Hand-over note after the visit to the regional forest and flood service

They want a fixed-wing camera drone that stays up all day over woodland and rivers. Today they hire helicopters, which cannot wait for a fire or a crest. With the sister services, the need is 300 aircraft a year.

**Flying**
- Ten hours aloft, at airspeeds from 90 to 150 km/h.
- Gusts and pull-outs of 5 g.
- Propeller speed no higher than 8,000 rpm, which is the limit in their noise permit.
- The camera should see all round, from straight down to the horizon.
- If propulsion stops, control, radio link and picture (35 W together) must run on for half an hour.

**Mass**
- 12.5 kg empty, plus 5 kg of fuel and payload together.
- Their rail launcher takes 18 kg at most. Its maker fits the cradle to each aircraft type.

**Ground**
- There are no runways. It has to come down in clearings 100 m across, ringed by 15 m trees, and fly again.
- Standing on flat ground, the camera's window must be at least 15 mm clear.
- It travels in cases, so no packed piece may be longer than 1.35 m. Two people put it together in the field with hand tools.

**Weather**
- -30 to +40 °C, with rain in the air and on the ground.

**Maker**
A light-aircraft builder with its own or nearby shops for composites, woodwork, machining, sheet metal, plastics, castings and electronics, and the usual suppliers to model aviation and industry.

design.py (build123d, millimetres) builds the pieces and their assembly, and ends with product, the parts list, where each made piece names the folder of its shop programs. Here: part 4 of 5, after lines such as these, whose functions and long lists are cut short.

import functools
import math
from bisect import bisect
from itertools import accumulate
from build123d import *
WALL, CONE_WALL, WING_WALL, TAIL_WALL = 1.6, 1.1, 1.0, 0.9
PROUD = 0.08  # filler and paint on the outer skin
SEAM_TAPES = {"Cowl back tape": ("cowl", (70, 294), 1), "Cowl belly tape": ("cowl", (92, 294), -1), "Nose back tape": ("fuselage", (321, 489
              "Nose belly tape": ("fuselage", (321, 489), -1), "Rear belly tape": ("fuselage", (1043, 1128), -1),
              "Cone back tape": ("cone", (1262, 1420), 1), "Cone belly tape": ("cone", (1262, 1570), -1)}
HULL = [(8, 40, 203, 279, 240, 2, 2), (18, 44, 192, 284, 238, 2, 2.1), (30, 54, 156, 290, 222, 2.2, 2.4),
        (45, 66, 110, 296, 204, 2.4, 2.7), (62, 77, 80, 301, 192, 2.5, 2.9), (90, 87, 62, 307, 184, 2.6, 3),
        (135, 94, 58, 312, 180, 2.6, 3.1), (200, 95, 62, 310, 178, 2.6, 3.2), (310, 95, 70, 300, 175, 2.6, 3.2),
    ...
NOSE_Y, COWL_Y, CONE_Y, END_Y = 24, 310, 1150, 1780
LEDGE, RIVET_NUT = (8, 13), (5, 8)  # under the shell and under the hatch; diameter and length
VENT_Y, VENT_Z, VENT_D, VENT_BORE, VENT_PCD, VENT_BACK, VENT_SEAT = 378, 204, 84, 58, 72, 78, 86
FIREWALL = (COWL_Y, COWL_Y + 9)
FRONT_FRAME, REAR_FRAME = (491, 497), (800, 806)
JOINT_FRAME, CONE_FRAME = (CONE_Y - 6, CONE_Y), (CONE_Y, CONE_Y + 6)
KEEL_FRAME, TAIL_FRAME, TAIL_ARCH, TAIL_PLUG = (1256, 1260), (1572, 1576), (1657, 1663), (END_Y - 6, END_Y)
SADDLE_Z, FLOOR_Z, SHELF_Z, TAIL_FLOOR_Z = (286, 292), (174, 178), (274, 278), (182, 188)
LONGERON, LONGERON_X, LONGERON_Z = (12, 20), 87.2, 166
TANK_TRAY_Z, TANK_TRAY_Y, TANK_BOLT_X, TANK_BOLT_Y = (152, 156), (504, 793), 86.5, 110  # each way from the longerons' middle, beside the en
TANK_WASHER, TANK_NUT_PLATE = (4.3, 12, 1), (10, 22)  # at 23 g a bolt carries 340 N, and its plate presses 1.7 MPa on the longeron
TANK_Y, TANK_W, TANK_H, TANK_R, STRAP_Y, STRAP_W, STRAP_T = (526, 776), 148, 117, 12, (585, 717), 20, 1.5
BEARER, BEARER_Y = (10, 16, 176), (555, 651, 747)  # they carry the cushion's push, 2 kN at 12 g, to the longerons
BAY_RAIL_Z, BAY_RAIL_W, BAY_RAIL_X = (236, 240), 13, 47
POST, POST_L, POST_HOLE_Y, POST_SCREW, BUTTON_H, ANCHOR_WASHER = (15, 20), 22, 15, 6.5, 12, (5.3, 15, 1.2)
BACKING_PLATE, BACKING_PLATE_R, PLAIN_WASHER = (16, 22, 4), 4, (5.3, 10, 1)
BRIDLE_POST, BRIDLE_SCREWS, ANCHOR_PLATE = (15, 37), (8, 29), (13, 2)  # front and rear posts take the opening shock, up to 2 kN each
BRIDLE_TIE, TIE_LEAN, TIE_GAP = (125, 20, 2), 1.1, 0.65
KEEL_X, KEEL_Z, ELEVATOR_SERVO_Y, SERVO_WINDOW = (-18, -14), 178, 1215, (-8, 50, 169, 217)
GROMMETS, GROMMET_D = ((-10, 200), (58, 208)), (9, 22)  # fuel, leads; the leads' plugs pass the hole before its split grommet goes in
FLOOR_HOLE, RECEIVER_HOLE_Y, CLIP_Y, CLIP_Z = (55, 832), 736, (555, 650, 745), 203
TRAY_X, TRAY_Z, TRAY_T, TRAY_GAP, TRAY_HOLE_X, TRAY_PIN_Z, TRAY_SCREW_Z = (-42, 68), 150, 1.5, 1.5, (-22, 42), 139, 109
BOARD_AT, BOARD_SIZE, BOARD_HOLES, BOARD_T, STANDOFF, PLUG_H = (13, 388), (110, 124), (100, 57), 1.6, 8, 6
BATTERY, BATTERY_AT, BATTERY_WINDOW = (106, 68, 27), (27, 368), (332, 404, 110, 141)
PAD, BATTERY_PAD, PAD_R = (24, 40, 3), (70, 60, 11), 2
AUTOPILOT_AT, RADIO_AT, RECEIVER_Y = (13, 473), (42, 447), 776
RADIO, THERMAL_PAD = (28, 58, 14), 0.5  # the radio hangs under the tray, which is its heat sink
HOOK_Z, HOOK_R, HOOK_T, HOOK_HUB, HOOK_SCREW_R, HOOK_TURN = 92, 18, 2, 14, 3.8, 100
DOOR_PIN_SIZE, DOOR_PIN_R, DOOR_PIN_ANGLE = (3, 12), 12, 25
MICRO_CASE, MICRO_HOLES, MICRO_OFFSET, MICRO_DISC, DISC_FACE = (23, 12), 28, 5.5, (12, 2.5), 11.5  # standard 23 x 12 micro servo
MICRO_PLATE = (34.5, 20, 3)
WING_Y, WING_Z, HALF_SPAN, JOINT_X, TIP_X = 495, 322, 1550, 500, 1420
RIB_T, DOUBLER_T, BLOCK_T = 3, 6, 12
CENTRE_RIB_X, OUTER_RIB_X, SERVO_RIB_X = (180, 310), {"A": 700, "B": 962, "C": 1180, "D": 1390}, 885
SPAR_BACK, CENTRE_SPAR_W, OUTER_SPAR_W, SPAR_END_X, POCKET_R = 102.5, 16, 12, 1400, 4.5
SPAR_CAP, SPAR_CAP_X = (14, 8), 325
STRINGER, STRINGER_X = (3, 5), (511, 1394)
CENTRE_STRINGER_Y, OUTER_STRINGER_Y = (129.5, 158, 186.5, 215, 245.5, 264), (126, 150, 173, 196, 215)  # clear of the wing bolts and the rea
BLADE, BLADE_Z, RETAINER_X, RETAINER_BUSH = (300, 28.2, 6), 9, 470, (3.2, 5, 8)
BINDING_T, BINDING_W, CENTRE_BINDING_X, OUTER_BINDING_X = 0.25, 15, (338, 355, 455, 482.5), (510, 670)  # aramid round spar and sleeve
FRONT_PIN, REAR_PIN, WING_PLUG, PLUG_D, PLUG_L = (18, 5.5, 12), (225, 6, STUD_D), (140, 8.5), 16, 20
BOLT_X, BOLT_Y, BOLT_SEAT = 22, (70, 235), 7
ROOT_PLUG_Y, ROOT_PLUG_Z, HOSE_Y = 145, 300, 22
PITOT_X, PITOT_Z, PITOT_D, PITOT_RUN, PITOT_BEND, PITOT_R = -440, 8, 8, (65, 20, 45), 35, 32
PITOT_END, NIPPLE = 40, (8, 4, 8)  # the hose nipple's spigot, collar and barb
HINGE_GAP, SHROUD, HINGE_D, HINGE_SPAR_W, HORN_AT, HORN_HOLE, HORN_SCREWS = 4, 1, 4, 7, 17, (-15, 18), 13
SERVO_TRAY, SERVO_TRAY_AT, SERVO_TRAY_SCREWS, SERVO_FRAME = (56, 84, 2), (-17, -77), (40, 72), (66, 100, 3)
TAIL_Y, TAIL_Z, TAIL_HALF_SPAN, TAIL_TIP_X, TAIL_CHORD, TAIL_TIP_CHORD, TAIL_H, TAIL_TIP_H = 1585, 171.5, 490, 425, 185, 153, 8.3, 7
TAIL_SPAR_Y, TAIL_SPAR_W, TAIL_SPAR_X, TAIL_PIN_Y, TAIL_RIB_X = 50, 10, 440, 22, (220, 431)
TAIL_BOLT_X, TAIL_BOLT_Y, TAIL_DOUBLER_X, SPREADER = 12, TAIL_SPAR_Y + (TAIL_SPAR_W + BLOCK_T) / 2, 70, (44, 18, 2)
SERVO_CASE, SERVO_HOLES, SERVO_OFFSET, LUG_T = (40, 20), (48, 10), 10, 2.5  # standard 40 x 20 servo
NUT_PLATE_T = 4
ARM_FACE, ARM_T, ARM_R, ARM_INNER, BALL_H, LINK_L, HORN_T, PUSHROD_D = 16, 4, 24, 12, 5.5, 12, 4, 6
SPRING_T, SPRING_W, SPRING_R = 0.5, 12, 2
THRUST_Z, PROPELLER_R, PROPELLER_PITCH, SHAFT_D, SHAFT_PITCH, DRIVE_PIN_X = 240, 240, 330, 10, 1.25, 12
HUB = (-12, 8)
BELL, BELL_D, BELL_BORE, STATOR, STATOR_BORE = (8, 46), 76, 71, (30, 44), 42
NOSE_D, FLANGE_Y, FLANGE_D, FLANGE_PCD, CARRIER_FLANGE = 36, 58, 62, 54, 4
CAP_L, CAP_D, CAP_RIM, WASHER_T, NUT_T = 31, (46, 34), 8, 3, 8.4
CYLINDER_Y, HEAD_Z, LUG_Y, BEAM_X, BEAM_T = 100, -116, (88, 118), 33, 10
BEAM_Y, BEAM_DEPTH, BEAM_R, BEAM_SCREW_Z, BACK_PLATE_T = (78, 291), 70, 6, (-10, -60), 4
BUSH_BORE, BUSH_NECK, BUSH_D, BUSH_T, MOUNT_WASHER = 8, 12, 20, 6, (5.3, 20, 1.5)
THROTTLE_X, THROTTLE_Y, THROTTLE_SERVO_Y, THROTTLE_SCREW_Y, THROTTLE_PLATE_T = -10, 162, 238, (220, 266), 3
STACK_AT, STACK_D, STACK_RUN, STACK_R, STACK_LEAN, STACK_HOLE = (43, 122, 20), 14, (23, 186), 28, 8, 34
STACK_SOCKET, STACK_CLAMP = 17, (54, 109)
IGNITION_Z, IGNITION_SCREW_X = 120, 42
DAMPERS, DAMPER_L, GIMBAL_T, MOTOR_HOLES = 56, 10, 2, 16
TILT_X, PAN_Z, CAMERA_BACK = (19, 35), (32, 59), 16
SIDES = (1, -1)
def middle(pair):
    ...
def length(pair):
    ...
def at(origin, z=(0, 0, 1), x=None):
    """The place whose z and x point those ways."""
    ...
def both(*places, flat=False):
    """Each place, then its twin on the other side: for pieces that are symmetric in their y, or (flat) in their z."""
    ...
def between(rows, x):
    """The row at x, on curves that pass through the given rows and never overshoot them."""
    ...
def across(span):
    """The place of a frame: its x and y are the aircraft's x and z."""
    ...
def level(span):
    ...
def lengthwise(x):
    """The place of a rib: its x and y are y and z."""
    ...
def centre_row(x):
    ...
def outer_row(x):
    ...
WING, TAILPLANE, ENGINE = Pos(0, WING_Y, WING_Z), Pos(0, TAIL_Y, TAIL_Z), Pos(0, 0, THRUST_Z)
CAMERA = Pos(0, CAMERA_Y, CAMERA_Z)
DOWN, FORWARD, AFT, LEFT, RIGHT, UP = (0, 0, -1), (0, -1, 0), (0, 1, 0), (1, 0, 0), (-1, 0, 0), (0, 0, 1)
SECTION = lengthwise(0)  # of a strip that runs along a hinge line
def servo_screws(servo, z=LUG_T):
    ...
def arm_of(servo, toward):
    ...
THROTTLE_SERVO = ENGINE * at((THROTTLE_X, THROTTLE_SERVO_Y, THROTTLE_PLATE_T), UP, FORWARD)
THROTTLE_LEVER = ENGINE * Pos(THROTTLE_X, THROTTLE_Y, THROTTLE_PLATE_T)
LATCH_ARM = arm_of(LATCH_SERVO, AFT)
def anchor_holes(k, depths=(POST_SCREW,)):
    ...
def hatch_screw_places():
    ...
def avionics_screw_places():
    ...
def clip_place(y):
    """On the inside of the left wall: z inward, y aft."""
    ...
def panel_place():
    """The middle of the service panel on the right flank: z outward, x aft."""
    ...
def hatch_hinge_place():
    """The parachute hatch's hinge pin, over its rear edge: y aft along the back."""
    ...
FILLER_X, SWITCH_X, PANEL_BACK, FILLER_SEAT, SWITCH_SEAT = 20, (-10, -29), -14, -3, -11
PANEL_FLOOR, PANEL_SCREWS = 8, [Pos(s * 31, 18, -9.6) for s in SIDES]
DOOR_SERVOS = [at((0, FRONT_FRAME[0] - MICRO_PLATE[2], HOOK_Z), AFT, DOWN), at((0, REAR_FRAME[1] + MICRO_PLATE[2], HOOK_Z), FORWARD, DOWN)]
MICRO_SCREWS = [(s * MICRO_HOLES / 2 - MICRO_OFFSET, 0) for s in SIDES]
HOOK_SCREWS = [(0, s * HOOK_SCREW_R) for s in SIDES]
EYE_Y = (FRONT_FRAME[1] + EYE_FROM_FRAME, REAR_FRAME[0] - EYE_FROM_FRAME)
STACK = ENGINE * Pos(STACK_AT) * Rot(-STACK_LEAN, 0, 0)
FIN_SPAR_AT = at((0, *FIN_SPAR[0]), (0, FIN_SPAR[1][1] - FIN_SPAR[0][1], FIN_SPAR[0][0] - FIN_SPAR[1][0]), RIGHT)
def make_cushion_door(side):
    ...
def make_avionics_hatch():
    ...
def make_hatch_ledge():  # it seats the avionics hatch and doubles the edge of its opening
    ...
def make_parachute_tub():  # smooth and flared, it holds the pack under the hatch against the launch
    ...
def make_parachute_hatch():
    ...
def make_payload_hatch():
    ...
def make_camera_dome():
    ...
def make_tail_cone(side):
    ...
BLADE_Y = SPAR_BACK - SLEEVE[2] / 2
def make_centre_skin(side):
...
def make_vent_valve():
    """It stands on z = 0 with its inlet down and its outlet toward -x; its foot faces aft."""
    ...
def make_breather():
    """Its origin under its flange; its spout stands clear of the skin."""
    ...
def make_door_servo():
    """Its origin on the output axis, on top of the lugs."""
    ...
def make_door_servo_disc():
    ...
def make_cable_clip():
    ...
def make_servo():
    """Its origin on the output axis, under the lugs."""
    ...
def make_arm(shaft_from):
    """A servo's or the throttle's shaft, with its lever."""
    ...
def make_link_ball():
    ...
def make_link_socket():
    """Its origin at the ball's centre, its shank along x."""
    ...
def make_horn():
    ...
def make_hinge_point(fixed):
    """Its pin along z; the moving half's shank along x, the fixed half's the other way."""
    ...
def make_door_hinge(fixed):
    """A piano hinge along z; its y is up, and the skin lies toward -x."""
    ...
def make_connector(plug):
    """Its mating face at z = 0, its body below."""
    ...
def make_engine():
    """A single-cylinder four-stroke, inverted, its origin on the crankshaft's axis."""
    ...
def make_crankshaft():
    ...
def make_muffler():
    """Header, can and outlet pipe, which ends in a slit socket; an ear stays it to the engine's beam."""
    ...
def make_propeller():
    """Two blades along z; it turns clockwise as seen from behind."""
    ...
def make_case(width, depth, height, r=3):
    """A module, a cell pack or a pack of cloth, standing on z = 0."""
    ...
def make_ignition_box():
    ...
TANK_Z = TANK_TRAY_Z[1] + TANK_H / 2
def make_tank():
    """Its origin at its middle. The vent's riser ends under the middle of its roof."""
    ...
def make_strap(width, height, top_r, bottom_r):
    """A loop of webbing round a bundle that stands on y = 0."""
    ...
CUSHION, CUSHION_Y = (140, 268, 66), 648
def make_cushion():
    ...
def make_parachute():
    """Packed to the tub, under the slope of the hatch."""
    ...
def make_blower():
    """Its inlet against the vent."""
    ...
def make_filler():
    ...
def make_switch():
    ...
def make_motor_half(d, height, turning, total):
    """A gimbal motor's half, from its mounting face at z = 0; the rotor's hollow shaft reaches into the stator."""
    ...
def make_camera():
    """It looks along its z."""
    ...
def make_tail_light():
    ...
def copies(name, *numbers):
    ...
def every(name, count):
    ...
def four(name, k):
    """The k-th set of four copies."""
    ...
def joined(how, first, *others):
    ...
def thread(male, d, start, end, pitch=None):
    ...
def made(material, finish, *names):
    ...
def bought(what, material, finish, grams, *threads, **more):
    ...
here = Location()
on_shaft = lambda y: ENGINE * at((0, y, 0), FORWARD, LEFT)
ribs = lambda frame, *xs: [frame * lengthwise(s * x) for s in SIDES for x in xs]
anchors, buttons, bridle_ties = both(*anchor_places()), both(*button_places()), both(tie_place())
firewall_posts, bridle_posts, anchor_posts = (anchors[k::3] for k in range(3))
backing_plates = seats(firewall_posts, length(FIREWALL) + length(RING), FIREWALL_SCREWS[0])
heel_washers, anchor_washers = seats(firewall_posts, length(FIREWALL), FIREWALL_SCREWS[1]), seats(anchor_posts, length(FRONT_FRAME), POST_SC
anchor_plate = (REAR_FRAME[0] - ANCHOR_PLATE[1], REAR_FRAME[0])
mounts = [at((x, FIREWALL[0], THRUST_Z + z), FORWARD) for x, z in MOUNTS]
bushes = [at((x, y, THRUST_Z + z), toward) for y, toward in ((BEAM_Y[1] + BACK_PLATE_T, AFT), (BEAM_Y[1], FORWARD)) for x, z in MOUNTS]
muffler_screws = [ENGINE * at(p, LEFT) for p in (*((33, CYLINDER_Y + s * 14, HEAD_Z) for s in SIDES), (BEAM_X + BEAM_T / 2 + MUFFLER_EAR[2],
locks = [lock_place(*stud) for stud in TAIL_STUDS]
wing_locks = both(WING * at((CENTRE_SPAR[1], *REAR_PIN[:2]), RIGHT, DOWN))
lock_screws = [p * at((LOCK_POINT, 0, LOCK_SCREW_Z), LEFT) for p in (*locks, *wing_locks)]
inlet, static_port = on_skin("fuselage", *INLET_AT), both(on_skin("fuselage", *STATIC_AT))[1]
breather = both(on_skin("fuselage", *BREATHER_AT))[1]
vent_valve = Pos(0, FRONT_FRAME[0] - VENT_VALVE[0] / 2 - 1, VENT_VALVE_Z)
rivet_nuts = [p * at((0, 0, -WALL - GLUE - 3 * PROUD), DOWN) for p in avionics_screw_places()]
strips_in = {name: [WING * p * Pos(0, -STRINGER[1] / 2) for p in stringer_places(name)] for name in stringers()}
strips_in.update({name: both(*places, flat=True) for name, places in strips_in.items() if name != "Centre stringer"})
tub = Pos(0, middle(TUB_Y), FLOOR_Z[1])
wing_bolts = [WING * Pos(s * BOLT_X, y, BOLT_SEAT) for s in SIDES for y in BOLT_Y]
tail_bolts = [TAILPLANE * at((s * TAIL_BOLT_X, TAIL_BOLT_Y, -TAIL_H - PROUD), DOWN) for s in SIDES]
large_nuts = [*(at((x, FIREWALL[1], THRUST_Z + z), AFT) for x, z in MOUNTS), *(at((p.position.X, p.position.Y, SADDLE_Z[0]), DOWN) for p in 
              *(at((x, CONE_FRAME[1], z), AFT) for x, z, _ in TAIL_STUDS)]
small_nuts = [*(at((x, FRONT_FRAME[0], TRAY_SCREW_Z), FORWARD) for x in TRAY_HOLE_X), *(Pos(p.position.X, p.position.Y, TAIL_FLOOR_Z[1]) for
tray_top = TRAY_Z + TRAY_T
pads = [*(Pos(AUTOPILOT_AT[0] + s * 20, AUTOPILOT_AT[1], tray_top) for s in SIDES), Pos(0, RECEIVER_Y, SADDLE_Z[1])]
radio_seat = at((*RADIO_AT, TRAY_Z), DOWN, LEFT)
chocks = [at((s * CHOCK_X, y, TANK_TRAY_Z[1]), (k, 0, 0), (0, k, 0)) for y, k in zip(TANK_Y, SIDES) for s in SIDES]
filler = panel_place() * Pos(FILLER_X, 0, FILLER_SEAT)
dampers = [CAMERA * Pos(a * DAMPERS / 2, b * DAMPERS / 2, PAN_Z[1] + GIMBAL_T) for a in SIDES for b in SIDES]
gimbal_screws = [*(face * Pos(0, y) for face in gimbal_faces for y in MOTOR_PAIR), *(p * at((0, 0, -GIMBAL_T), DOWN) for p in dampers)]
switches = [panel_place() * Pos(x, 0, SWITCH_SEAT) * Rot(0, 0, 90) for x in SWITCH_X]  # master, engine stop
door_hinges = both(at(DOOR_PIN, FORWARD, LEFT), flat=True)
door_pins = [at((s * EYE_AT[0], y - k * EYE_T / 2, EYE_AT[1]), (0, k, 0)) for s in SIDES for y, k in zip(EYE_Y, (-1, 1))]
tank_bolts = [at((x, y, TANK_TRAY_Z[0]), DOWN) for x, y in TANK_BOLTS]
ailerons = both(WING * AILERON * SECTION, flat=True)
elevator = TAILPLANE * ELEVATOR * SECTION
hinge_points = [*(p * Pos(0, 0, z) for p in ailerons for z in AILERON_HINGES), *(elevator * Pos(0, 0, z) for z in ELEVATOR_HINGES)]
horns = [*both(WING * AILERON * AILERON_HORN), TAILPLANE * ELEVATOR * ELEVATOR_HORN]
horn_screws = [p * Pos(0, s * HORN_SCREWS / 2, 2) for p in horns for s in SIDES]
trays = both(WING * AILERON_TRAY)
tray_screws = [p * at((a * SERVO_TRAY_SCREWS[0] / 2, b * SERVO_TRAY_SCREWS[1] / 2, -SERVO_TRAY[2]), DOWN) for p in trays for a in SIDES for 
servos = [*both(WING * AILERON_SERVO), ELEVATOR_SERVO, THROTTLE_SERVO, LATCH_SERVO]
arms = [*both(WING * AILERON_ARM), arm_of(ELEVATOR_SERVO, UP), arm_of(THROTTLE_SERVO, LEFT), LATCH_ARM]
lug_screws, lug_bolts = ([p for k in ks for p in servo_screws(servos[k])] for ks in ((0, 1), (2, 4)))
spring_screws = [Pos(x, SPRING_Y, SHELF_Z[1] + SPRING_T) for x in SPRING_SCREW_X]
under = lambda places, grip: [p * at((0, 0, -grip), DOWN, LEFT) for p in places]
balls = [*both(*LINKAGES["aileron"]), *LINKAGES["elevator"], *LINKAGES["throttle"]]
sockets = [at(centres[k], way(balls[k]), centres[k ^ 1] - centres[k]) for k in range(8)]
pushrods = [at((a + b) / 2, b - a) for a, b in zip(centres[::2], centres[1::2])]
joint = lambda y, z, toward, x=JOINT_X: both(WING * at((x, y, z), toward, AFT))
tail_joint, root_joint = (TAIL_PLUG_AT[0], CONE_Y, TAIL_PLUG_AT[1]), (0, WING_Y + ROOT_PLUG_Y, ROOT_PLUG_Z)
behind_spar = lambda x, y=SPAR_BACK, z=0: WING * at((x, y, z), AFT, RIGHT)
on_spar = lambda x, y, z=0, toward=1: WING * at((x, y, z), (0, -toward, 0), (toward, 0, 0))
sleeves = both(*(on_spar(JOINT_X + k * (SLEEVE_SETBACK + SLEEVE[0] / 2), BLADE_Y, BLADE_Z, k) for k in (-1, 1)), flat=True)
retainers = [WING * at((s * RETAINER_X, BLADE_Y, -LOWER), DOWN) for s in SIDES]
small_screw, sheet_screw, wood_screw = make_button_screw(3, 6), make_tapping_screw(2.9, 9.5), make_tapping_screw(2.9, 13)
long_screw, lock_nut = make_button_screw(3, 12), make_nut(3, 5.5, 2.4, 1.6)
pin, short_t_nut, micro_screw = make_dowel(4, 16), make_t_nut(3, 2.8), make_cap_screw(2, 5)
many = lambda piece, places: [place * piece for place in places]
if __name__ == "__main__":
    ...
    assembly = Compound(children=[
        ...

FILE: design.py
        *many(make_longeron(), both(Pos(LONGERON_X, LONGERON_Y, LONGERON_Z) * Rot(90, 0, 0), flat=True)),  # Longeron
        level(SADDLE_Z) * make_saddle_plate(),  # Saddle plate-1
        *many(make_saddle_rail(), ribs(WING, BOLT_X)),  # Saddle rail
        *many(make_saddle_rail(tape=True), ribs(WING, BOLT_X)),  # Seating tape
        level(FLOOR_Z) * make_parachute_floor(),  # Parachute floor-1
        level(SHELF_Z) * make_latch_shelf(),  # Latch shelf-1
        *many(make_bay_rail(), both(level(BAY_RAIL_Z), flat=True)),  # Bay rail
        *many(make_cable_clip(), [clip_place(y) for y in CLIP_Y]),  # Cable clip
        Pos(0, WING_Y + HOSE_Y, SADDLE_Z[1]) * make_hose_union(),  # Pitot union-1
        *many(make_t_nut(5), large_nuts),  # T-nut M5
        *many(make_t_nut(4), small_nuts),  # T-nut M4
        at((GROMMETS[0][0], FIREWALL[1], GROMMETS[0][1]), AFT) * make_grommet(5, GROMMET_D[0], length(FIREWALL), 2),  # Grommet-1
        at((GROMMETS[1][0], FIREWALL[1], GROMMETS[1][1]), AFT) * make_grommet(11, GROMMET_D[1], length(FIREWALL), 2),  # Split grommet-1
        *many(make_anchor_post(POST, [POST_SCREW]), anchor_posts),  # Anchor post
        *many(make_firewall_post(), firewall_posts),  # Firewall post
        *many(make_anchor_post(BRIDLE_POST, BRIDLE_SCREWS, TIE_LEAN), bridle_posts),  # Bridle post
        *many(make_bridle_tie(), bridle_ties),  # Bridle tie
        across(anchor_plate) * make_anchor_plate(),  # Anchor plate-1
        *many(make_cap_screw(5, 16), [at((x, anchor_plate[0], z), FORWARD) for x, z in anchor_holes(1, BRIDLE_SCREWS)]),  # Bridle post screw
        *many(make_ring(*ANCHOR_WASHER), anchor_washers),  # Anchor washer
        *many(make_backing_plate(), [p * Pos(0, 0, BACKING_PLATE[2] / 2) for p in backing_plates]),  # Backing plate
        *many(make_cap_screw(5, 35), [p * Pos(0, 0, BACKING_PLATE[2]) for p in backing_plates]),  # Firewall anchor screw
        *many(make_ring(*PLAIN_WASHER), heel_washers),  # Heel washer
        *many(make_cap_screw(5, 20), [p * Pos(0, 0, PLAIN_WASHER[2]) for p in heel_washers]),  # Heel screw
        *many(make_cap_screw(5, 16), [p * Pos(0, 0, ANCHOR_WASHER[2]) for p in anchor_washers]),  # Frame anchor screw
        *many(make_anchor_button(), buttons),  # Anchor button
        *many(make_button_screw(5, 25), [p * Pos(0, 0, BUTTON_H) for p in buttons]),  # Button screw
        here * make_belly_skid(),  # Belly skid-1
        here * make_skid_knee(),  # Skid knee-1

        here * make_vent_grille(),  # Vent grille-1
        here * make_blower(),  # Cushion blower-1
        *many(long_screw, [at((-VENT_SEAT, y, z), RIGHT) for y, z in VENT_SCREWS]),  # Vent screw
        panel_place() * make_panel_frame(),  # Panel frame-1
        panel_place() * make_service_panel(),  # Service panel-1
        *many(wood_screw, [panel_place() * p for p in PANEL_SCREWS]),  # Panel screw
        filler * make_filler(),  # Fuel filler-1
        filler * at((0, 0, PANEL_BACK - FILLER_SEAT), DOWN) * make_nut(12, 15, 3),  # Filler nut-1
        *many(make_switch(), switches),  # Switch
        *many(make_nut(6, 8, 1.6), switches),  # Switch nut
        here * make_cushion_door(1),  # Cushion door left-1
        here * make_cushion_door(-1),  # Cushion door right-1
        *many(make_door_hinge(True), door_hinges),  # Door hinge fixed leaf
        *many(make_door_hinge(False), door_hinges),  # Door hinge moving leaf
        *many(make_door_eye(), [Pos(0, y, 0) * Rot(0, 0, turn) for turn in (0, 180) for y in EYE_Y]),  # Door eye
        *many(make_dowel(*DOOR_PIN_SIZE), door_pins),  # Door pin
        *many(make_door_servo_plate(), [p * Pos(0, 0, MICRO_PLATE[2] / 2) for p in DOOR_SERVOS]),  # Door servo plate
        *many(make_door_servo(), DOOR_SERVOS),  # Door servo
        *many(make_door_servo_disc(), DOOR_SERVOS),  # Door servo disc
        *many(micro_screw, [p * at((x, y, -LUG_T), DOWN) for p in DOOR_SERVOS for x, y in MICRO_SCREWS]),  # Door servo screw
        *many(make_door_hook(), [p * Pos(0, 0, DISC_FACE + HOOK_T / 2) for p in DOOR_SERVOS]),  # Door hook
        *many(micro_screw, [p * Pos(x, y, DISC_FACE + HOOK_T) for p in DOOR_SERVOS for x, y in HOOK_SCREWS]),  # Hook screw
        here * make_avionics_hatch(),  # Avionics hatch-1
        here * make_hatch_ledge(),  # Hatch ledge-1
        *many(make_ring(3, *RIVET_NUT), rivet_nuts),  # Rivet nut
        *many(make_button_screw(3, 8), avionics_screw_places()),  # Avionics hatch screw
        inlet * make_power_inlet(),  # Power inlet-1
        inlet * at((0, 0, -WALL - 5 * PROUD), DOWN) * make_nut(8, 10, 2),  # Inlet nut-1
        static_port * make_static_port(),  # Static port-1
        breather * make_breather(),  # Breather-1
        vent_valve * make_vent_valve(),  # Vent valve-1

        here * make_avionics_tray(),  # Avionics tray-1
        *many(pin, [at((x, FIREWALL[0], TRAY_PIN_Z), AFT) for x in TRAY_HOLE_X]),  # Tray pin
        *many(make_grommet(4, 7, 3, TRAY_GAP), [at((x, TRAY_FRONT, TRAY_PIN_Z), FORWARD) for x in TRAY_HOLE_X]),  # Tray bush
        Pos(0, BATTERY_AT[1], TRAY_Z) * make_battery_holder(),  # Battery holder-1
        *many(make_cap_screw(4, 12), [at((x, FRONT_FRAME[1] + TRAY_T, TRAY_SCREW_Z), AFT) for x in TRAY_HOLE_X]),  # Avionics tray screw, thread lock
        *many(make_ring(3, 4.2, STANDOFF), [Pos(x, y, TRAY_Z) for x, y in STANDOFFS]),  # Standoff
        Pos(*BOARD_AT, TRAY_Z + STANDOFF) * make_power_board(),  # Power board-1
        *many(small_screw, [Pos(x, y, TRAY_Z + STANDOFF + BOARD_T) for x, y in STANDOFFS]),  # Board screw
        Pos(*BATTERY_AT, TRAY_Z - BATTERY_PAD[2] / 2) * make_pad(BATTERY_PAD),  # Battery pad-1
        at((*BATTERY_AT, TRAY_Z - BATTERY_PAD[2]), DOWN, LEFT) * make_case(*BATTERY),  # Battery-1
        at((*BATTERY_AT, tray_top), AFT, LEFT) * make_strap(BATTERY[0], BATTERY[2] + BATTERY_PAD[2] + TRAY_T, 2.4, 0),  # Battery strap-1
        *many(make_pad(PAD), [p * Pos(0, 0, PAD[2] / 2) for p in pads]),  # Foam pad
        Pos(*AUTOPILOT_AT, tray_top + PAD[2]) * make_case(76, 44, 16),  # Autopilot-1
        radio_seat * Pos(0, 0, THERMAL_PAD / 2) * make_pad((*RADIO[:2], THERMAL_PAD)),  # Thermal pad-1
        radio_seat * Pos(0, 0, THERMAL_PAD) * make_case(*RADIO),  # Radio-1
        pads[2] * Pos(0, 0, PAD[2]) * make_case(30, 36, 9),  # Satellite receiver-1
        level(TANK_TRAY_Z) * make_tank_tray(),  # Tank tray-1
        *many(make_tank_chock(), chocks),  # Tank chock
        *many(make_tray_bearer(), [Pos(0, y, TANK_TRAY_Z[0] - BEARER[1] / 2) * SECTION for y in BEARER_Y]),  # Tray bearer
        *many(make_tank_nut_plate(), [Pos(x, y, LONGERON_Z + (LONGERON[1] + NUT_PLATE_T) / 2) for x, y in TANK_BOLTS]),  # Tank nut plate
        *many(make_ring(*TANK_WASHER), tank_bolts),  # Tank tray washer
        *many(make_cap_screw(4, 30), [p * Pos(0, 0, TANK_WASHER[2]) for p in tank_bolts]),  # Tank tray screw
        Pos(0, middle(TANK_Y), TANK_Z) * make_tank(),  # Fuel tank-1
        *many(make_strap(TANK_W, TANK_H + length(TANK_TRAY_Z), TANK_R, 0), [at((0, y, TANK_TRAY_Z[0]), FORWARD, LEFT) for y in STRAP_Y]),  # Tank strap
        at((0, CUSHION_Y, TANK_TRAY_Z[0]), DOWN, RIGHT) * make_cushion(),  # Landing cushion-1

        *many(make_mount_post(), mounts),  # Mount post
        *many(make_mount_bush(), bushes),  # Mount bush
        *many(make_ring(*MOUNT_WASHER), [p * Pos(0, 0, MOUNT_L) for p in mounts]),  # Mount washer
        *many(make_cap_screw(5, 40), [p * Pos(0, 0, MOUNT_L + MOUNT_WASHER[2]) for p in mounts]),  # Mount bolt
        ENGINE * across((BEAM_Y[1], BEAM_Y[1] + BACK_PLATE_T)) * make_back_plate(),  # Back plate-1
        *many(make_engine_beam(), ribs(ENGINE, BEAM_X)),  # Engine beam
        *many(make_cap_screw(5, 12), [ENGINE * at((s * BEAM_X, BEAM_Y[1] + BACK_PLATE_T, z), AFT) for s in SIDES for z in BEAM_SCREW_Z]),  # Beam screw
        ENGINE * make_engine(),  # Engine-1
        ENGINE * make_crankshaft(),  # Crankshaft-1
        arm_of(THROTTLE_LEVER, LEFT) * make_arm(0.05 - THROTTLE_PLATE_T),  # Throttle lever-1
        *many(make_cap_screw(4, 16), [ENGINE * Pos(s * BEAM_X, y, 6) for s in SIDES for y in LUG_Y]),  # Engine screw
        ENGINE * Pos(0, 0, THROTTLE_PLATE_T / 2) * make_throttle_plate(),  # Throttle plate-1
        *many(make_button_screw(3, 8), [ENGINE * Pos(s * BEAM_X, y, THROTTLE_PLATE_T) for s in SIDES for y in THROTTLE_SCREW_Y]),  # Throttle plate screw
        *many(small_screw, servo_screws(THROTTLE_SERVO)),  # Throttle servo screw
        ENGINE * make_muffler(),  # Muffler-1
        *many(make_cap_screw(4, 12), muffler_screws),  # Muffler screw
        STACK * make_exhaust_stack(),  # Exhaust stack-1
        STACK * Pos(STACK_RUN[0] + STACK_R, 0, STACK_R + 4) * make_ring(STACK_D - 0.5, 22, 152),  # Exhaust sleeve-1
        ENGINE * Pos(*STACK_CLAMP, STACK_AT[2] + 5) * make_cap_screw(4, 12),  # Stack clamp screw-1
        at((0, FIREWALL[0], IGNITION_Z), FORWARD, LEFT) * make_ignition_box(),  # Ignition box-1
        *many(wood_screw, [at((s * IGNITION_SCREW_X, FIREWALL[0] - 4.5, IGNITION_Z), FORWARD) for s in SIDES]),  # Ignition screw
        on_shaft(FLANGE_Y) * make_stator_carrier(),  # Stator carrier-1
        *many(make_cap_screw(3, 10), [on_shaft(FLANGE_Y - CARRIER_FLANGE) * Pos(x, y) for x, y in FLANGE_HOLES]),  # Carrier screw
        on_shaft(STATOR[1]) * make_ring(STATOR_BORE, 64, length(STATOR)),  # Generator stator-1
        on_shaft(STATOR[1]) * make_ring(65, BELL_BORE - 0.05, length(STATOR)),  # Generator magnet ring-1
        on_shaft(BELL[0]) * make_generator_bell(),  # Generator bell-1
        ENGINE * make_propeller(),  # Propeller-1
        on_shaft(HUB[0]) * make_propeller_washer(),  # Propeller washer-1
        on_shaft(HUB[0] - WASHER_T) * make_nut(SHAFT_D, 16, NUT_T),  # Propeller nut-1
        on_shaft(HUB[0] - WASHER_T - NUT_T + CAP_SEAT) * make_starter_cap(),  # Starter cap-1

        tub * make_parachute_tub(),  # Parachute tub-1
        tub * make_parachute(),  # Parachute-1
        here * make_parachute_hatch(),  # Parachute hatch-1
        here * make_hatch_keeper(),  # Hatch keeper-1
        hatch_hinge_place() * make_hinge_lug(),  # Hinge lug-1
        hatch_hinge_place() * make_hinge_fork(),  # Hinge fork-1
        hatch_hinge_place() * at((-12, 0, 0), LEFT) * make_dowel(3, 24),  # Hinge pin-1
        LATCH_ARM * Pos(0, 0, ARM_FACE + 1) * make_latch_finger(),  # Latch finger-1
        *many(small_screw, [LATCH_ARM * Pos(r, 0, ARM_FACE + 2) for r in (ARM_INNER, ARM_R)]),  # Finger screw
        Pos(0, SPRING_Y, SHELF_Z[1]) * make_hatch_spring(),  # Hatch spring-1
        *many(long_screw, spring_screws),  # Spring screw
        *many(lock_nut, [p * Rot(0, 0, 30) for p in under(spring_screws, SPRING_T + length(SHELF_Z))]),  # Spring nut

        here * make_payload_hatch(),  # Payload hatch-1
        here * make_hatch_flange(1),  # Hatch flange left-1
        here * make_hatch_flange(-1),  # Hatch flange right-1
        *many(sheet_screw, both(*hatch_screw_places())),  # Hatch screw
        CAMERA * make_camera_dome(),  # Camera dome-1
        *many(make_bobbin(12, DAMPER_L, 3, (-4.5, 5)), dampers),  # Camera damper
        *many(short_t_nut, [p * Pos(0, 0, DAMPER_L + length(FLOOR_Z)) for p in dampers]),  # Damper nut
        CAMERA * Pos(0, 0, PAN_Z[1] + GIMBAL_T / 2) * make_gimbal_plate(),  # Gimbal plate-1
        CAMERA * at((0, 0, PAN_Z[1]), DOWN, LEFT) * make_motor_half(40, length(PAN_Z) - 9.3, False, length(PAN_Z)),  # Pan stator-1
        CAMERA * Pos(0, 0, PAN_Z[0]) * make_motor_half(40, 9, True, length(PAN_Z)),  # Pan rotor-1
        CAMERA * make_gimbal_bracket(ARM_SECTION, ARM_W),  # Camera arm-1
        CAMERA * at((TILT_X[1], 0, 0), RIGHT, UP) * make_motor_half(32, length(TILT_X) - 8, False, length(TILT_X)),  # Tilt stator-1
        CAMERA * at((TILT_X[0], 0, 0), LEFT, UP) * make_motor_half(32, 7.7, True, length(TILT_X)),  # Tilt rotor-1
        CAMERA * make_gimbal_bracket(CRADLE_SECTION, CRADLE_W),  # Camera cradle-1
        CAMERA * at((0, 0, 0), DOWN, LEFT) * make_camera(),  # Camera-1
        *many(small_screw, gimbal_screws),  # Gimbal screw

        WING * make_centre_skin(1),  # Centre skin upper-1
        WING * make_centre_skin(-1),  # Centre skin lower-1
        behind_spar(0) * make_centre_spar(),  # Centre spar-1
        WING * SECTION * make_strip(spar_cap_section(1), 2 * SPAR_CAP_X, []),  # Upper spar cap-1
        WING * SECTION * make_strip(spar_cap_section(-1), 2 * SPAR_CAP_X, []),  # Lower spar cap-1
        *many(make_stringer("Centre stringer"), strips_in["Centre stringer"]),  # Centre stringer
        WING * SECTION * make_strip(trailing_web_section(), stringer_length("Centre stringer"), []),  # Trailing web-1
        *many(make_stringer("Outer stringer"), strips_in["Outer stringer"]),  # Outer stringer
        *many(make_stringer("Root stringer"), strips_in["Root stringer"]),  # Root stringer
        *many(make_stringer("Tip stringer"), strips_in["Tip stringer"]),  # Tip stringer
        WING * make_nose_tape(centre_row, (PITOT_X + BLOCK_T, CENTRE_SPAR[1] - 1)),  # Centre nose tape-1
        WING * make_nose_tape(outer_row, STRINGER_X),  # Left nose tape-1
        WING * make_nose_tape(outer_row, STRINGER_X, -1),  # Right nose tape-1
        *many(make_nose_rib(centre_row, 0, CENTRE_SPAR_W), ribs(WING, *CENTRE_RIB_X)),  # Centre nose rib
        *many(make_rear_rib(centre_row, 0), ribs(WING, *CENTRE_RIB_X)),  # Centre rear rib
        *many(make_bolt_rib(0), ribs(WING, BOLT_X)),  # Front bolt rib
        *many(make_bolt_rib(1), ribs(WING, BOLT_X)),  # Rear bolt rib
        WING * lengthwise(PITOT_X) * make_pitot_rib(),  # Pitot rib-1
        WING * Pos(PITOT_X, PITOT_END, PITOT_Z) * make_pitot_tube(),  # Pitot tube-1
        WING * at((PITOT_X, PITOT_END, PITOT_Z), AFT) * make_pitot_nipple(),  # Pitot nipple-1
        *many(make_ring(*PLAIN_WASHER), wing_bolts),  # Wing washer
        *many(make_cap_screw(5, 45), [p * Pos(0, 0, 1) for p in wing_bolts]),  # Wing bolt
        *many(make_joint_rib(), ribs(WING, JOINT_X - RIB_T / 2, JOINT_X + RIB_T / 2)),  # Joint rib
        *many(make_joint_doubler(), ribs(WING, JOINT_X - RIB_T - DOUBLER_T / 2, JOINT_X + RIB_T + DOUBLER_T / 2)),  # Joint doubler

        *many(make_joiner_sleeve(), sleeves),  # Joiner sleeve
        *many(make_binding(centre_row, (-BINDING_W / 2, BINDING_W / 2), CENTRE_SPAR_W),
              [on_spar(s * x, SPAR_BACK - CENTRE_SPAR_W / 2) for s in SIDES for x in CENTRE_BINDING_X]),  # Centre binding
        *many(make_binding(outer_row, OUTER_BINDING_X, OUTER_SPAR_W), both(on_spar(0, SPAR_BACK - OUTER_SPAR_W / 2), flat=True)),  # Outer binding
        *many(make_joiner_blade(), both(on_spar(JOINT_X, BLADE_Y, BLADE_Z), flat=True)),  # Joiner blade
        *many(make_ring(*RETAINER_BUSH), [p * Pos(0, 0, -RETAINER_BUSH[2]) for p in retainers]),  # Retainer bush
        *many(make_button_screw(3, 16), retainers),  # Retaining screw
        *many(make_front_pin(), joint(*FRONT_PIN[:2], LEFT, JOINT_X + 2)),  # Front pin
        *many(make_rear_pin(), joint(*REAR_PIN[:2], RIGHT)),  # Rear pin
        *many(make_connector(False), [*joint(*WING_PLUG, LEFT), at(tail_joint, AFT)]),  # Socket
        *many(make_connector(True), [*joint(*WING_PLUG, RIGHT), at(tail_joint, FORWARD)]),  # Plug
        at(root_joint) * make_connector(False),  # Root socket-1
        at(root_joint, DOWN) * make_connector(True),  # Root plug-1
        WING * make_outer_skin(1, 1),  # Left skin upper-1
        WING * make_outer_skin(-1, 1),  # Left skin lower-1
        WING * make_outer_skin(1, -1),  # Right skin upper-1
        WING * make_outer_skin(-1, -1),  # Right skin lower-1
        behind_spar(0) * make_outer_spar(-1),  # Left spar-1
        behind_spar(0) * make_outer_spar(1),  # Right spar-1
        *many(make_nose_rib(outer_row, OUTER_RIB_X["A"], OUTER_SPAR_W), ribs(WING, OUTER_RIB_X["A"])),  # Nose rib A
        *many(make_nose_rib(outer_row, OUTER_RIB_X["B"], OUTER_SPAR_W), ribs(WING, OUTER_RIB_X["B"])),  # Nose rib B
        *many(make_nose_rib(outer_row, OUTER_RIB_X["C"], OUTER_SPAR_W), ribs(WING, OUTER_RIB_X["C"])),  # Nose rib C
        *many(make_nose_rib(outer_row, OUTER_RIB_X["D"], OUTER_SPAR_W), ribs(WING, OUTER_RIB_X["D"])),  # Nose rib D
        *many(make_rear_rib(outer_row, OUTER_RIB_X["A"]), ribs(WING, OUTER_RIB_X["A"])),  # Rear rib A
        *many(make_rear_rib(outer_row, OUTER_RIB_X["B"]), ribs(WING, OUTER_RIB_X["B"])),  # Rear rib B
        *many(make_rear_rib(outer_row, OUTER_RIB_X["C"]), ribs(WING, OUTER_RIB_X["C"])),  # Rear rib C
        *many(make_rear_rib(outer_row, OUTER_RIB_X["D"]), ribs(WING, OUTER_RIB_X["D"])),  # Rear rib D
        *many(make_rear_rib(outer_row, SERVO_RIB_X), ribs(WING, SERVO_RIB_X)),  # Servo rib
        *many(make_strip(*strips()["Aileron spar"]), ailerons),  # Aileron spar
        *many(make_strip(*strips()["Aileron"]), ailerons),  # Aileron
        *many(make_servo_frame(), [p * Pos(0, 0, SERVO_FRAME[2] / 2) for p in trays]),  # Servo frame
        *many(make_servo_tray(), trays),  # Servo tray
        *many(small_screw, tray_screws),  # Servo tray screw
        *many(short_t_nut, under(tray_screws, SERVO_TRAY[2] + SERVO_FRAME[2])),  # T-nut M3

        here * make_tail_cone(1),  # Tail cone left-1
        here * make_tail_cone(-1),  # Tail cone right-1
        across(CONE_FRAME) * make_cone_frame(),  # Cone frame-1
        across(KEEL_FRAME) * make_keel_frame(),  # Keel frame-1
        lengthwise(middle(KEEL_X)) * make_keel(),  # Keel-1
        across(TAIL_FRAME) * make_tail_frame(),  # Tail frame-1
        across(TAIL_ARCH) * make_tail_arch(),  # Tail arch-1
        level(TAIL_FLOOR_Z) * make_tail_floor(),  # Tail floor-1
        here * make_floor_cleat(1),  # Floor cleat left-1
        here * make_floor_cleat(-1),  # Floor cleat right-1
        across(TAIL_PLUG) * make_tail_plug(),  # End frame-1
        FIN_SPAR_AT * make_fin_spar(),  # Fin spar-1
        FIN_SPAR_AT * Pos(0, 95, 2) * make_case(8, 130, 1.6, 1),  # Aerial-1
        at((0, END_Y, between(HULL, END_Y)[4]), AFT) * make_tail_light(),  # Tail light-1
        *many(make_pull_stud(), [p * Pos(0, 0, -length(JOINT_FRAME)) for p in locks]),  # Pull stud
        *many(make_lock_block(), [*locks, *wing_locks]),  # Lock block
        *many(make_lock_screw(), lock_screws),  # Lock screw
        *many(make_tailplane_skin(), [TAILPLANE, TAILPLANE * Rot(0, 180, 0)]),  # Tailplane skin
        TAILPLANE * at((0, TAIL_SPAR_Y, 0), FORWARD, LEFT) * make_tailplane_spar(TAIL_SPAR_Y, TAIL_SPAR_X, TAIL_SPAR_W),  # Tailplane spar-1
        TAILPLANE * at((0, TAIL_BOLT_Y, 0), FORWARD, LEFT) * make_tailplane_spar(TAIL_BOLT_Y, TAIL_DOUBLER_X, BLOCK_T, TAIL_BOLT_HOLES),  # Tailplane doubler-1
        *many(make_tailplane_rib(TAIL_RIB_X[0]), ribs(TAILPLANE, TAIL_RIB_X[0])),  # Tailplane rib
        *many(make_tailplane_rib(TAIL_RIB_X[1]), ribs(TAILPLANE, TAIL_RIB_X[1])),  # Tailplane end rib
        TAILPLANE * lengthwise(0) * make_pin_rib(),  # Pin rib-1
        TAILPLANE * make_tailplane_seat(),  # Tailplane seat-1
        TAILPLANE * Pos(0, TAIL_PIN_Y, -1.5) * pin,  # Tailplane pin-1
        TAILPLANE * Pos(0, TAIL_BOLT_Y, -TAIL_H - PROUD - SPREADER[2] / 2) * make_spreader_plate(),  # Spreader plate-1
        *many(make_button_screw(4, 30), [p * Pos(0, 0, SPREADER[2]) for p in tail_bolts]),  # Tailplane screw
        elevator * make_strip(*strips()["Elevator spar"]),  # Elevator spar-1
        elevator * make_strip(*strips()["Elevator"]),  # Elevator-1

        *many(make_hinge_point(True), hinge_points),  # Hinge point fixed half
        *many(make_hinge_point(False), hinge_points),  # Hinge point moving half
        *many(make_horn(), horns),  # Horn
        *many(make_tapping_screw(2.2, 13), horn_screws[:4]),  # Aileron horn screw
        *many(make_tapping_screw(2.2, 9.5), horn_screws[4:]),  # Elevator horn screw
        *many(make_servo(), servos),  # Servo
        *many(make_arm(4.05), arms),  # Servo arm
        *many(sheet_screw, lug_screws),  # Servo screw
        *many(long_screw, lug_bolts),  # Servo bolt
        *many(make_nut_plate(), [p * Pos(0, -SERVO_HOLES[1] / 2, -LUG_T - length(KEEL_X) - NUT_PLATE_T / 2) for p in lug_bolts[::2]]),  # Nut plate
        *many(make_link_ball(), balls),  # Link ball
        *many(make_link_socket(), sockets),  # Link socket
        *many(make_pushrod("aileron"), pushrods[:2]),  # Aileron pushrod
        pushrods[2] * make_pushrod("elevator"),  # Elevator pushrod-1
        pushrods[3] * make_pushrod("throttle"),  # Throttle pushrod-1
    ])

    PAINT, ALLOY, BLACK = "#d5d8dc paint", "aluminium 6061-T6", "black plastic"  # two-pack paint that bears petrol, inside the cowl too
    ENGINE_UNIT = "petrol motor, four-stroke, 40 cc, 2.6 kW at 8000 rpm, with carburettor, ball bearings, Hall pickup and head thermistor"
    GENERATOR = "a frameless three-phase generator 64 x 14, 150 W"
    MICRO_SERVO = "digital micro servo 23 x 12 with aluminium disc, 6 V 0.8 A, 0.25 N m rated, 0.4 N m peak, metal gears, ball bearings, sealed"
    DOOR_HINGE, CONNECTOR = "plastic piano hinge 245 x 26 with a steel pin", "16 mm, 5 poles and coaxial, 7 A, keyed"
    SERVO = "standard digital servo 40 x 20, 6 V, 1.2 N m rated, 2 N m peak, metal gears, ball bearings, potentiometer, O-ring seals"
    PAN, TILT = "gimbal motor 40 mm, 9 to 16 V, with magnetic encoder, driver and slip ring", "gimbal motor 32 mm, 9 to 16 V, with magnetic encoder and driver"
    arm_threads = [thread(False, 3, (r, 0, ARM_FACE), (r, 0, ARM_FACE - ARM_T)) for r in (ARM_INNER, ARM_R)]
    motor_threads = [thread(False, 3, (0, y, 0), (0, y, 5)) for y in MOTOR_PAIR]
    tapes = {**{name: length(span) for name, (_, span, _) in SEAM_TAPES.items()}, "Centre nose tape": CENTRE_SPAR[1] - PITOT_X,
             "Left nose tape": length(STRINGER_X), "Right nose tape": length(STRINGER_X)}
    outer_ribs = [*(f"{part} rib {letter}" for part in ("Nose", "Rear") for letter in OUTER_RIB_X), "Servo rib"]
    # Every machine screw and stud without a lock nut carries a locking patch; the muffler's and the stack's take a lock for 650 C
    screws = {"TAPPING 2.9x9.5": ("Hatch screw", "Servo screw"), "TAPPING 2.9x13": ("Cowl screw", "Ignition screw", "Panel screw"),
              "TAPPING 2.2x13": ("Aileron horn screw",), "TAPPING 2.2x9.5": ("Elevator horn screw",),
              "ISO7380 M3x6": ("Board screw", "Throttle servo screw", "Finger screw", "Gimbal screw", "Servo tray screw"),
              "ISO7380 M3x8": ("Throttle plate screw", "Avionics hatch screw"), "ISO7380 M3x12": ("Vent screw", "Spring screw", "Servo bolt"),
              "ISO7380 M3x16": ("Retaining screw",), "ISO7380 M4x30": ("Tailplane screw",), "ISO7380 M5x25": ("Button screw",),
              "ISO4762 M2x5": ("Door servo screw", "Hook screw"), "ISO4762 M4x30": ("Tank tray screw",),
              "ISO4762 M3x10": ("Carrier screw",), "ISO4762 M4x12": ("Avionics tray screw, thread lock", "Muffler screw", "Stack clamp screw"), "ISO4762 M4x16": ("Engine screw",),
              "ISO4762 M5x12": ("Beam screw",), "ISO4762 M5x16": ("Frame anchor screw", "Bridle post screw"), "ISO4762 M5x35": ("Firewall anchor screw",),
              "ISO4762 M5x20": ("Heel screw",), "ISO4762 M5x45": ("Wing bolt",), "ISO4762 M5x40": ("Mount bolt",), "ISO10511 M3": ("Spring nut",),
              "ISO4032 M10x1.25": ("Propeller nut",), "ISO7089 M5": ("Wing washer", "Heel washer"),
              "ISO2338 3x12": ("Door pin",), "ISO2338 4x16": ("Tray pin", "Tailplane pin"), "ISO2338 3x24": ("Hinge pin",),
              "STANDOFF M3x8": ("Standoff",)}
    pieces = {
        **made("PC-ABS", PAINT, "Fuselage left", "Fuselage right", "Cushion door left", "Cushion door right", "Parachute hatch", "Payload hatch",
               "Tail cone left", "Tail cone right", "Centre skin upper", "Centre skin lower", "Left skin upper", "Left skin lower", "Right skin upper",
               "Right skin lower", "Tailplane skin", "Cowl left", "Cowl right", "Avionics hatch"),
        **made("PC-ABS", "#d5d8dc plastic", "Hatch ledge", "Parachute tub"),
        **made("PC", "clear", "Camera dome"),
        **made("ASA", "#d5d8dc plastic", "Vent grille", "Hatch keeper", "Hinge lug", "Hinge fork", "Servo tray", "Tailplane seat",
               "Belly skid", "Skid knee", "Door eye", "Floor cleat left", "Floor cleat right"),
        **made("PETG", "#d5d8dc plastic", "Hatch flange left", "Hatch flange right", "Service panel", "Panel frame"),
        **made("plywood", "varnished plywood", "Cowl ring", "Firewall", "Front frame", "Rear frame", "Joint frame", "Saddle plate", "Saddle rail",
               "Parachute floor", "Latch shelf", "Bay rail", "Tank tray", "Tank chock", "Cone frame", "Tail floor"),
        **made("plywood", None, "Centre nose rib", "Centre rear rib", "Front bolt rib", "Rear bolt rib", "Pitot rib", "Joint doubler", "Tailplane doubler", *outer_ribs,
               "Servo frame", "Keel frame", "Keel", "Tail frame", "Tail arch", "Fin spar", "Tailplane rib", "Tailplane end rib", "Pin rib"),
        **made("plywood", PAINT, "Joint rib", "End frame"),
        **made("spruce", None, "Longeron", "Centre spar", "Left spar", "Right spar", "Aileron spar", "Elevator spar", "Tailplane spar",
               "Upper spar cap", "Lower spar cap", *stringers(), "Trailing web", "Tray bearer"),
        **made("cedar", PAINT, "Aileron", "Elevator"),
        **made(ALLOY, "aluminium", "Anchor post", "Anchor button", "Back plate", "Engine beam", "Throttle plate", "Stator carrier", "Propeller washer",
               "Starter cap", "Front pin", "Gimbal plate", "Nut plate", "Aileron pushrod", "Elevator pushrod", "Throttle pushrod",
               "Bridle post", "Anchor plate", "Mount post", "Lock block", "Bridle tie", "Joiner sleeve", "Tank nut plate", "Door servo plate", "Spreader plate",
               "Firewall post", "Backing plate"),
        **made(ALLOY, "black anodised aluminium", "Generator bell"),
        **made("aluminium 7075-T6", "aluminium", "Joiner blade", "Rear pin"),
        **made("aluminium 5052-H32", "aluminium", "Avionics tray", "Battery holder", "Camera arm", "Camera cradle"),
        **made("aluminium 5052-H32", "white paint", "Pitot tube"),
        **made("stainless steel 304", "stainless steel", "Exhaust stack", "Latch finger", "Door hook"),
        **made("stainless spring steel 301", "stainless steel", "Hatch spring"),
        **made("foam", "dark grey foam", "Foam pad", "Battery pad"),
        **made("FR4", None, "Power board"),
        **{name: {"bought": size} for size, names in screws.items() for name in names},
        "Engine": bought(ENGINE_UNIT, "aluminium A356", "dark grey paint", 1020,
                         *(thread(False, 3, (x, FLANGE_Y, z), (x, FLANGE_Y + 7, z)) for x, z in FLANGE_HOLES),
                         *(thread(False, 4, (29, CYLINDER_Y + s * 14, HEAD_Z), (19, CYLINDER_Y + s * 14, HEAD_Z)) for s in SIDES)),
        "Crankshaft": bought(ENGINE_UNIT, "alloy steel 42CrMo4", "blackened steel", 235, thread(True, SHAFT_D, (0, -36, 0), (0, HUB[0], 0), SHAFT_PITCH)),
        "Throttle lever": bought(ENGINE_UNIT, "stainless steel 304", "steel", 5, *arm_threads),
        "Muffler": bought("muffler with header pipe, mounting ear and 14 mm pinch-clamp outlet for a 40 cc four-stroke", "stainless steel 304", "stainless steel", 165,
                          thread(False, 4, (*STACK_CLAMP, STACK_AT[2] - 0.5), (*STACK_CLAMP, STACK_AT[2] - 6))),
        "Heat liner": bought("self-adhesive heat barrier 0.8 mm, bright aluminium foil on glass cloth, for 600 C radiant", "felt", "aluminium", 20),
        **{name: bought(f"glass tape 18 mm laid in methacrylate adhesive, {run} long, as {name.lower()}", "fabric", "#e8e2c8 fabric", round(run * 0.008, 1))
           for name, run in tapes.items()},
        "Exhaust sleeve": bought("braided basalt-fibre heat sleeve 13.5 x 22, 750 C", "felt", "#3a3a3c fabric", 30),
        "Anchor washer": bought("large washer ISO 7093 M5", "stainless steel 304", "stainless steel", 1.5),
        "Tank tray washer": bought("large washer ISO 7093 M4", "stainless steel 304", "stainless steel", 0.8),
        "Ignition box": bought("electronic ignition unit 6 V 0.6 A with shielded plug lead", "ABS", BLACK, 160),
        "Generator stator": bought(f"stator of {GENERATOR}", "steel DC01", "copper", 170),  # laminations and windings for 200 C
        "Generator magnet ring": bought(f"samarium-cobalt rotor ring for 250 C of {GENERATOR}", "steel DC01", "blackened steel", 62),  # magnets in a steel ring
        "Propeller": bought("two-blade carbon propeller 19 x 13 inch", "PA6-GF30", "#26262a plastic", 135),
        "Mount bush": bought("flanged mount bush 8 x 12, flange 20 x 7, 70 Shore A, 350 N/mm", "rubber NBR", "black rubber", 2.3),
        "Mount washer": bought("fender washer 5.3 x 20 x 1.5", "stainless steel 304", "stainless steel", 3.5),
        "Camera damper": bought("rubber bobbin mount 12 x 10, M3 stud and insert", "silicone", "black rubber", 3,
                                thread(False, 3, (0, 0, 0), (0, 0, 4.5)), thread(True, 3, (0, 0, DAMPER_L), (0, 0, DAMPER_L + 5))),
        "T-nut M5": bought("pronged T-nut M5", "stainless steel 304", "stainless steel", 2.5, thread(False, 5, (0, 0, -5.5), (0, 0, 1.2))),
        "T-nut M4": bought("pronged T-nut M4", "stainless steel 304", "stainless steel", 1.7, thread(False, 4, (0, 0, -5.5), (0, 0, 1.2))),
        "T-nut M3": bought("pronged T-nut M3, short", "stainless steel 304", "stainless steel", 0.9, thread(False, 3, (0, 0, -2.8), (0, 0, 1.2))),
        "Damper nut": bought("pronged T-nut M3 for 4 mm plywood", "stainless steel 304", "stainless steel", 0.9, thread(False, 3, (0, 0, -2.8), (0, 0, 1.2))),
        "Rivet nut": bought("blind rivet nut M3, flush head", ALLOY, "aluminium", 0.3, thread(False, 3, (0, 0, 0), (0, 0, RIVET_NUT[1]))),
        "Pull stud": bought("pull stud M5, 8 x 18, with collar and 90 degree neck", "stainless steel 304", "stainless steel", 9, thread(True, 5, (0, 0, 0), (0, 0, -8))),
        "Lock screw": bought("cone-point set screw ISO 4027 M5 x 8", "stainless steel 304", "stainless steel", 0.8, thread(True, 5, (0, 0, 8), (0, 0, 1.9))),
        "Door servo": bought(MICRO_SERVO, "PA6-GF30", BLACK, 18),
        "Door servo disc": bought(MICRO_SERVO, ALLOY, "aluminium", 2, *(thread(False, 2, (x, y, DISC_FACE), (x, y, DISC_FACE - MICRO_DISC[1])) for x, y in HOOK_SCREWS)),
        "Vent valve": bought("two-way roll-over vent valve for petrol, for 3 mm hose: lets air in, lets out above 5 kPa, shuts when upset", "PA6", BLACK, 6),
        "Breather": bought("barbed bulkhead vent spout for 3 mm hose, with a 6 mm shank", ALLOY, "aluminium", 1),
        "Retainer bush": bought("round spacer 3.2 x 5 x 8", "stainless steel 304", "stainless steel", 0.7),
        **{name: bought(f"aramid tape 15 mm wound wet in epoxy, {run} long", "fabric", "#d9c44a fabric", round(run * 0.0048, 1))
           for name, run in (("Centre binding", 150), ("Outer binding", 1250))},
        "Power inlet": bought("sealed DC socket 5.5 x 2.1, 24 V 5 A, with M8 bush and cap", "PA6", PAINT, 5, thread(True, 8, (0, 0, 0), (0, 0, -9), 0.75)),
        "Inlet nut": bought("panel nut M8 x 0.75", "brass C360", "nickel", 0.6, thread(False, 8, (0, 0, 0), (0, 0, 2), 0.75)),
        "Cowl plug": bought("domed blanking plug for a 6 mm hole", "PA6", "#d5d8dc plastic", 0.2),
        "Static port": bought("flush static port with a barb for 2.5 mm hose", "brass C360", "nickel", 0.8),
        "Pitot nipple": bought("barbed hose tail for 2.5 mm hose, with a 6 mm spigot", "brass C360", "brass", 3.5),
        "Thermal pad": bought("self-adhesive thermal pad 28 x 58 x 0.5, 1.5 W/m K", "silicone", "grey rubber", 2),
        "Switch": bought("sealed miniature toggle switch, IP67, 28 V 3 A, with M6 bush", "PA6", "steel", 4.5, thread(True, 6, (0, 0, 5), (0, 0, -3), 0.75)),
        "Switch nut": bought("panel nut M6 x 0.75", "brass C360", "nickel", 0.3, thread(False, 6, (0, 0, 0), (0, 0, 1.6), 0.75)),
        "Seating tape": bought("self-adhesive foam wing seating tape 12 x 1.6", "foam", "dark grey foam", 0.6),
        "Grommet": bought("flanged cable grommet 5 x 9", "rubber NBR", "black rubber", 0.8),
        "Split grommet": bought("split cable grommet 11 x 22", "rubber NBR", "black rubber", 4),
        "Tray bush": bought("flanged rubber bush 4 x 7", "rubber NBR", "black rubber", 0.3),
        "Cable clip": bought("self-adhesive cable clip 28 x 12", "PA6", "white plastic", 1.5),
        "Pitot union": bought("barbed bulkhead union for 2.5 mm hose", "PA6", "white plastic", 0.5),
        "Cushion blower": bought("radial blower 12 V 24 W, 2 kPa, brushless, with M3 inserts", "PBT-GF30", BLACK, 95,
                                 *(thread(False, 3, (-VENT_BACK, y, z), (-VENT_BACK + 5, y, z)) for y, z in VENT_SCREWS)),
        "Fuel filler": bought("dry-break petrol filler valve with cap, for 3 mm hose", "PA6", BLACK, 14, thread(True, 12, (0, 0, 0), (0, 0, -22), 1)),
        "Filler nut": bought("panel nut M12 x 1", "brass C360", "nickel", 2, thread(False, 12, (0, 0, 0), (0, 0, 3), 1)),
        "Fuel tank": bought("petrol tank 4 l with stopper, filter clunk, vent riser and three nipples", "HDPE", "#e8e2c8 plastic", 300),
        "Tank strap": bought("hook-and-loop strap 20 x 580 with a self-adhesive foot", "fabric", "black fabric", 11),
        "Battery strap": bought("hook-and-loop strap 20 x 350 with a self-adhesive foot", "fabric", "black fabric", 7),
        "Landing cushion": bought("inflatable landing cushion of coated nylon with a non-return flap and relief vents, folded", "fabric", "#a8202c fabric", 520),
        "Parachute": bought("nylon recovery parachute for 18 kg with spring pilot chute, slider reefing and tear-web shock absorber, packed", "fabric", "#e6c8cc fabric", 700),
        "Battery": bought("LiFePO4 battery 13.2 V 2.5 Ah, 20 A, with XT30 plug and a protection board that balances and bars cold charging", "ABS", "#2a55a5 plastic", 340),
        "Autopilot": bought("commercial autopilot 9 to 16 V 3 W with gyroscopes, accelerometers, compass, barometer and airspeed sensor", "ABS", BLACK, 75),
        "Radio": bought("commercial telemetry and video radio 9 to 16 V 8 W", ALLOY, "aluminium", 55),
        "Satellite receiver": bought("GNSS receiver with patch antenna 5 V", "ABS", BLACK, 22),
        "Aerial": bought("strip dipole antenna with coaxial lead", "ABS", BLACK, 4),
        "Tail light": bought("LED position light 6 V 0.5 W", "PC", "#c0282e plastic", 7),
        "Socket": bought(f"round blind-mate socket with floating insert and no latch, {CONNECTOR}", "PA6", BLACK, 8),
        "Plug": bought(f"round blind-mate plug with no latch, {CONNECTOR}", "PA6", BLACK, 8),
        "Root socket": bought(f"round latching push-pull socket, {CONNECTOR}", "PA6", BLACK, 8),
        "Root plug": bought(f"round latching push-pull plug, {CONNECTOR}", "PA6", BLACK, 8),
        "Pan stator": bought(PAN, ALLOY, "black anodised aluminium", 62, *motor_threads),
        "Pan rotor": bought(PAN, ALLOY, "black anodised aluminium", 30, *motor_threads),
        "Tilt stator": bought(TILT, ALLOY, "black anodised aluminium", 24, *motor_threads),
        "Tilt rotor": bought(TILT, ALLOY, "black anodised aluminium", 16, *motor_threads),
        "Camera": bought("daylight video camera 9 to 16 V 2 W with lens and inertial sensor", ALLOY, "black anodised aluminium", 55,
                         *(thread(False, 3, (0, y, -CAMERA_BACK), (0, y, 5 - CAMERA_BACK)) for y in MOTOR_PAIR)),
        "Servo": bought(SERVO, "PA6-GF30", BLACK, 60),
        "Servo arm": bought(SERVO, ALLOY, "aluminium", 5, *arm_threads),
        "Link ball": bought("ball link M3", "stainless steel 304", "stainless steel", 1.2, thread(True, 3, (0, 0, 0), (0, 0, -ARM_T))),
        "Link socket": bought("ball link M3", "PA6-GF30", BLACK, 1.2, thread(True, 3, (LINK_L, 0, 0), (LINK_L + 7, 0, 0))),
        "Horn": bought("control horn 18 mm with M3 eye", ALLOY, "aluminium", 4,
                       thread(False, 3, (HORN_HOLE[0], -HORN_T / 2, HORN_HOLE[1]), (HORN_HOLE[0], HORN_T / 2, HORN_HOLE[1]))),
        "Hinge point fixed half": bought("pinned hinge point 4 mm", "PA6", "white plastic", 0.4),
        "Hinge point moving half": bought("pinned hinge point 4 mm", "PA6", "white plastic", 0.3),
        "Door hinge fixed leaf": bought(DOOR_HINGE, "PC", PAINT, 15),
        "Door hinge moving leaf": bought(DOOR_HINGE, "PC", PAINT, 7),
    }

    pieces["Hatch spring"]["flexible"] = True
    pieces["Starter cap"]["threads"] = [thread(False, SHAFT_D, (0, 0, CAP_SEAT), (0, 0, CAP_WELL), SHAFT_PITCH)]

    hands, letters = ("left", "right"), ("Left", "Right")
    surfaces = ("left aileron", "right aileron", "elevator", "throttle")
    rod_names = ("Aileron pushrod-1", "Aileron pushrod-2", "Elevator pushrod-1", "Throttle pushrod-1")
    points = lambda half, k: four(f"Hinge point {half} half", k)
    horn_fixings = (copies("Aileron horn screw", 1, 2), copies("Aileron horn screw", 3, 4), every("Elevator horn screw", 2))
    horn_of = lambda k: [f"Horn-{k + 1}", *horn_fixings[k], f"Link ball-{2 * k + 2}", *points("moving", k)]
    hooks = ("front door hook", "rear door hook")
    pair = lambda name, k: copies(name, 2 * k + 1, 2 * k + 2)
    per_skin = len(OUTER_STRINGER_Y)
    strips_of = lambda k, *names: [copy for name in names for copy in every(name, per_skin * (k + 1))[per_skin * k:]]
    bodies = {
        "airframe": [],
        "propeller": ["Crankshaft-1", "Generator magnet ring-1", "Generator bell-1", "Propeller-1", "Propeller washer-1", "Propeller nut-1", "Starter cap-1"],
        "left aileron": ["Aileron-1", *horn_of(0)], "right aileron": ["Aileron-2", *horn_of(1)], "elevator": ["Elevator-1", *horn_of(2)],
        "throttle": ["Throttle lever-1", "Link ball-8"],
        **{f"{name} servo": [f"Servo arm-{k + 1}", f"Link ball-{2 * k + 1}"] for k, name in enumerate(surfaces)},
        **{f"{name} rod": [rod_names[k], *copies("Link socket", 2 * k + 1, 2 * k + 2)] for k, name in enumerate(surfaces)},
        "latch": ["Servo arm-5", "Latch finger-1", *every("Finger screw", 2)],
        "hatch": ["Parachute hatch-1", "Hatch keeper-1", "Hinge lug-1"],
        **{f"{hand} door": [f"Cushion door {hand}-1", f"Door hinge moving leaf-{k + 1}", *pair("Door eye", k), *pair("Door pin", k)] for k, hand in enumerate(hands)},
        **{name: [f"Door servo disc-{k + 1}", f"Door hook-{k + 1}", *pair("Hook screw", k)] for k, name in enumerate(hooks)},
        "camera arm": ["Pan rotor-1", "Camera arm-1", "Tilt stator-1", *copies("Gimbal screw", 3, 4, 5, 6)],
        "camera": ["Tilt rotor-1", "Camera cradle-1", "Camera-1", *copies("Gimbal screw", 7, 8, 9, 10)],
    }

    shells, cones = ("Fuselage left-1", "Fuselage right-1"), ("Tail cone left-1", "Tail cone right-1")
    centre_ribs = [*every("Centre nose rib", 4), *every("Centre rear rib", 4), *every("Front bolt rib", 2), *every("Rear bolt rib", 2), "Pitot rib-1"]
    over_sleeves = copies("Centre rear rib", 2, 4)
    tail_ribs = [*every("Tailplane rib", 2), *every("Tailplane end rib", 2), "Pin rib-1"]
    cowls, caps = ("Cowl left-1", "Cowl right-1"), ("Upper spar cap-1", "Lower spar cap-1")
    tapes_in = lambda part: [f"{name}-1" for name, tape in SEAM_TAPES.items() if tape[0] == part]
    joins = [
        *joined("glue", *shells), *joined("glue", *cones), *joined("glue", *cowls), *joined("glue", "Cowl left-1", "Heat liner-1"),
        *joined("glue", "Cowl right-1", "Cowl plug-1"),
        *(j for part, halves in (("cowl", cowls), ("fuselage", shells), ("cone", cones)) for half in halves for j in joined("glue", half, *tapes_in(part))),
        *(j for k, shell in enumerate(shells) for j in joined("glue", shell, f"Longeron-{k + 1}", f"Bridle tie-{k + 1}", "Belly skid-1", "Skid knee-1")),
        *(j for k in (0, 1) for j in joined("glue", f"Longeron-{k + 1}", *pair("Tank nut plate", k))),
        *joined("glue", "Front frame-1", "Door servo plate-1", "Vent valve-1"), *joined("glue", "Rear frame-1", "Door servo plate-2", *every("Bridle tie", 2)),
        *(j for n in range(1, 5) for j in joined("glue", f"Door eye-{n}", f"Door pin-{n}")),
        *joined("glue", "Fuselage left-1", "Hatch ledge-1"), *joined("press", "Hatch ledge-1", *every("Rivet nut", 6)), *joined("glue", "Fuselage right-1", "Static port-1", "Breather-1"),
        *(j for shell in shells for j in joined("glue", shell, "Firewall-1", "Front frame-1", "Rear frame-1", "Joint frame-1", "Parachute floor-1", "Hinge fork-1")),
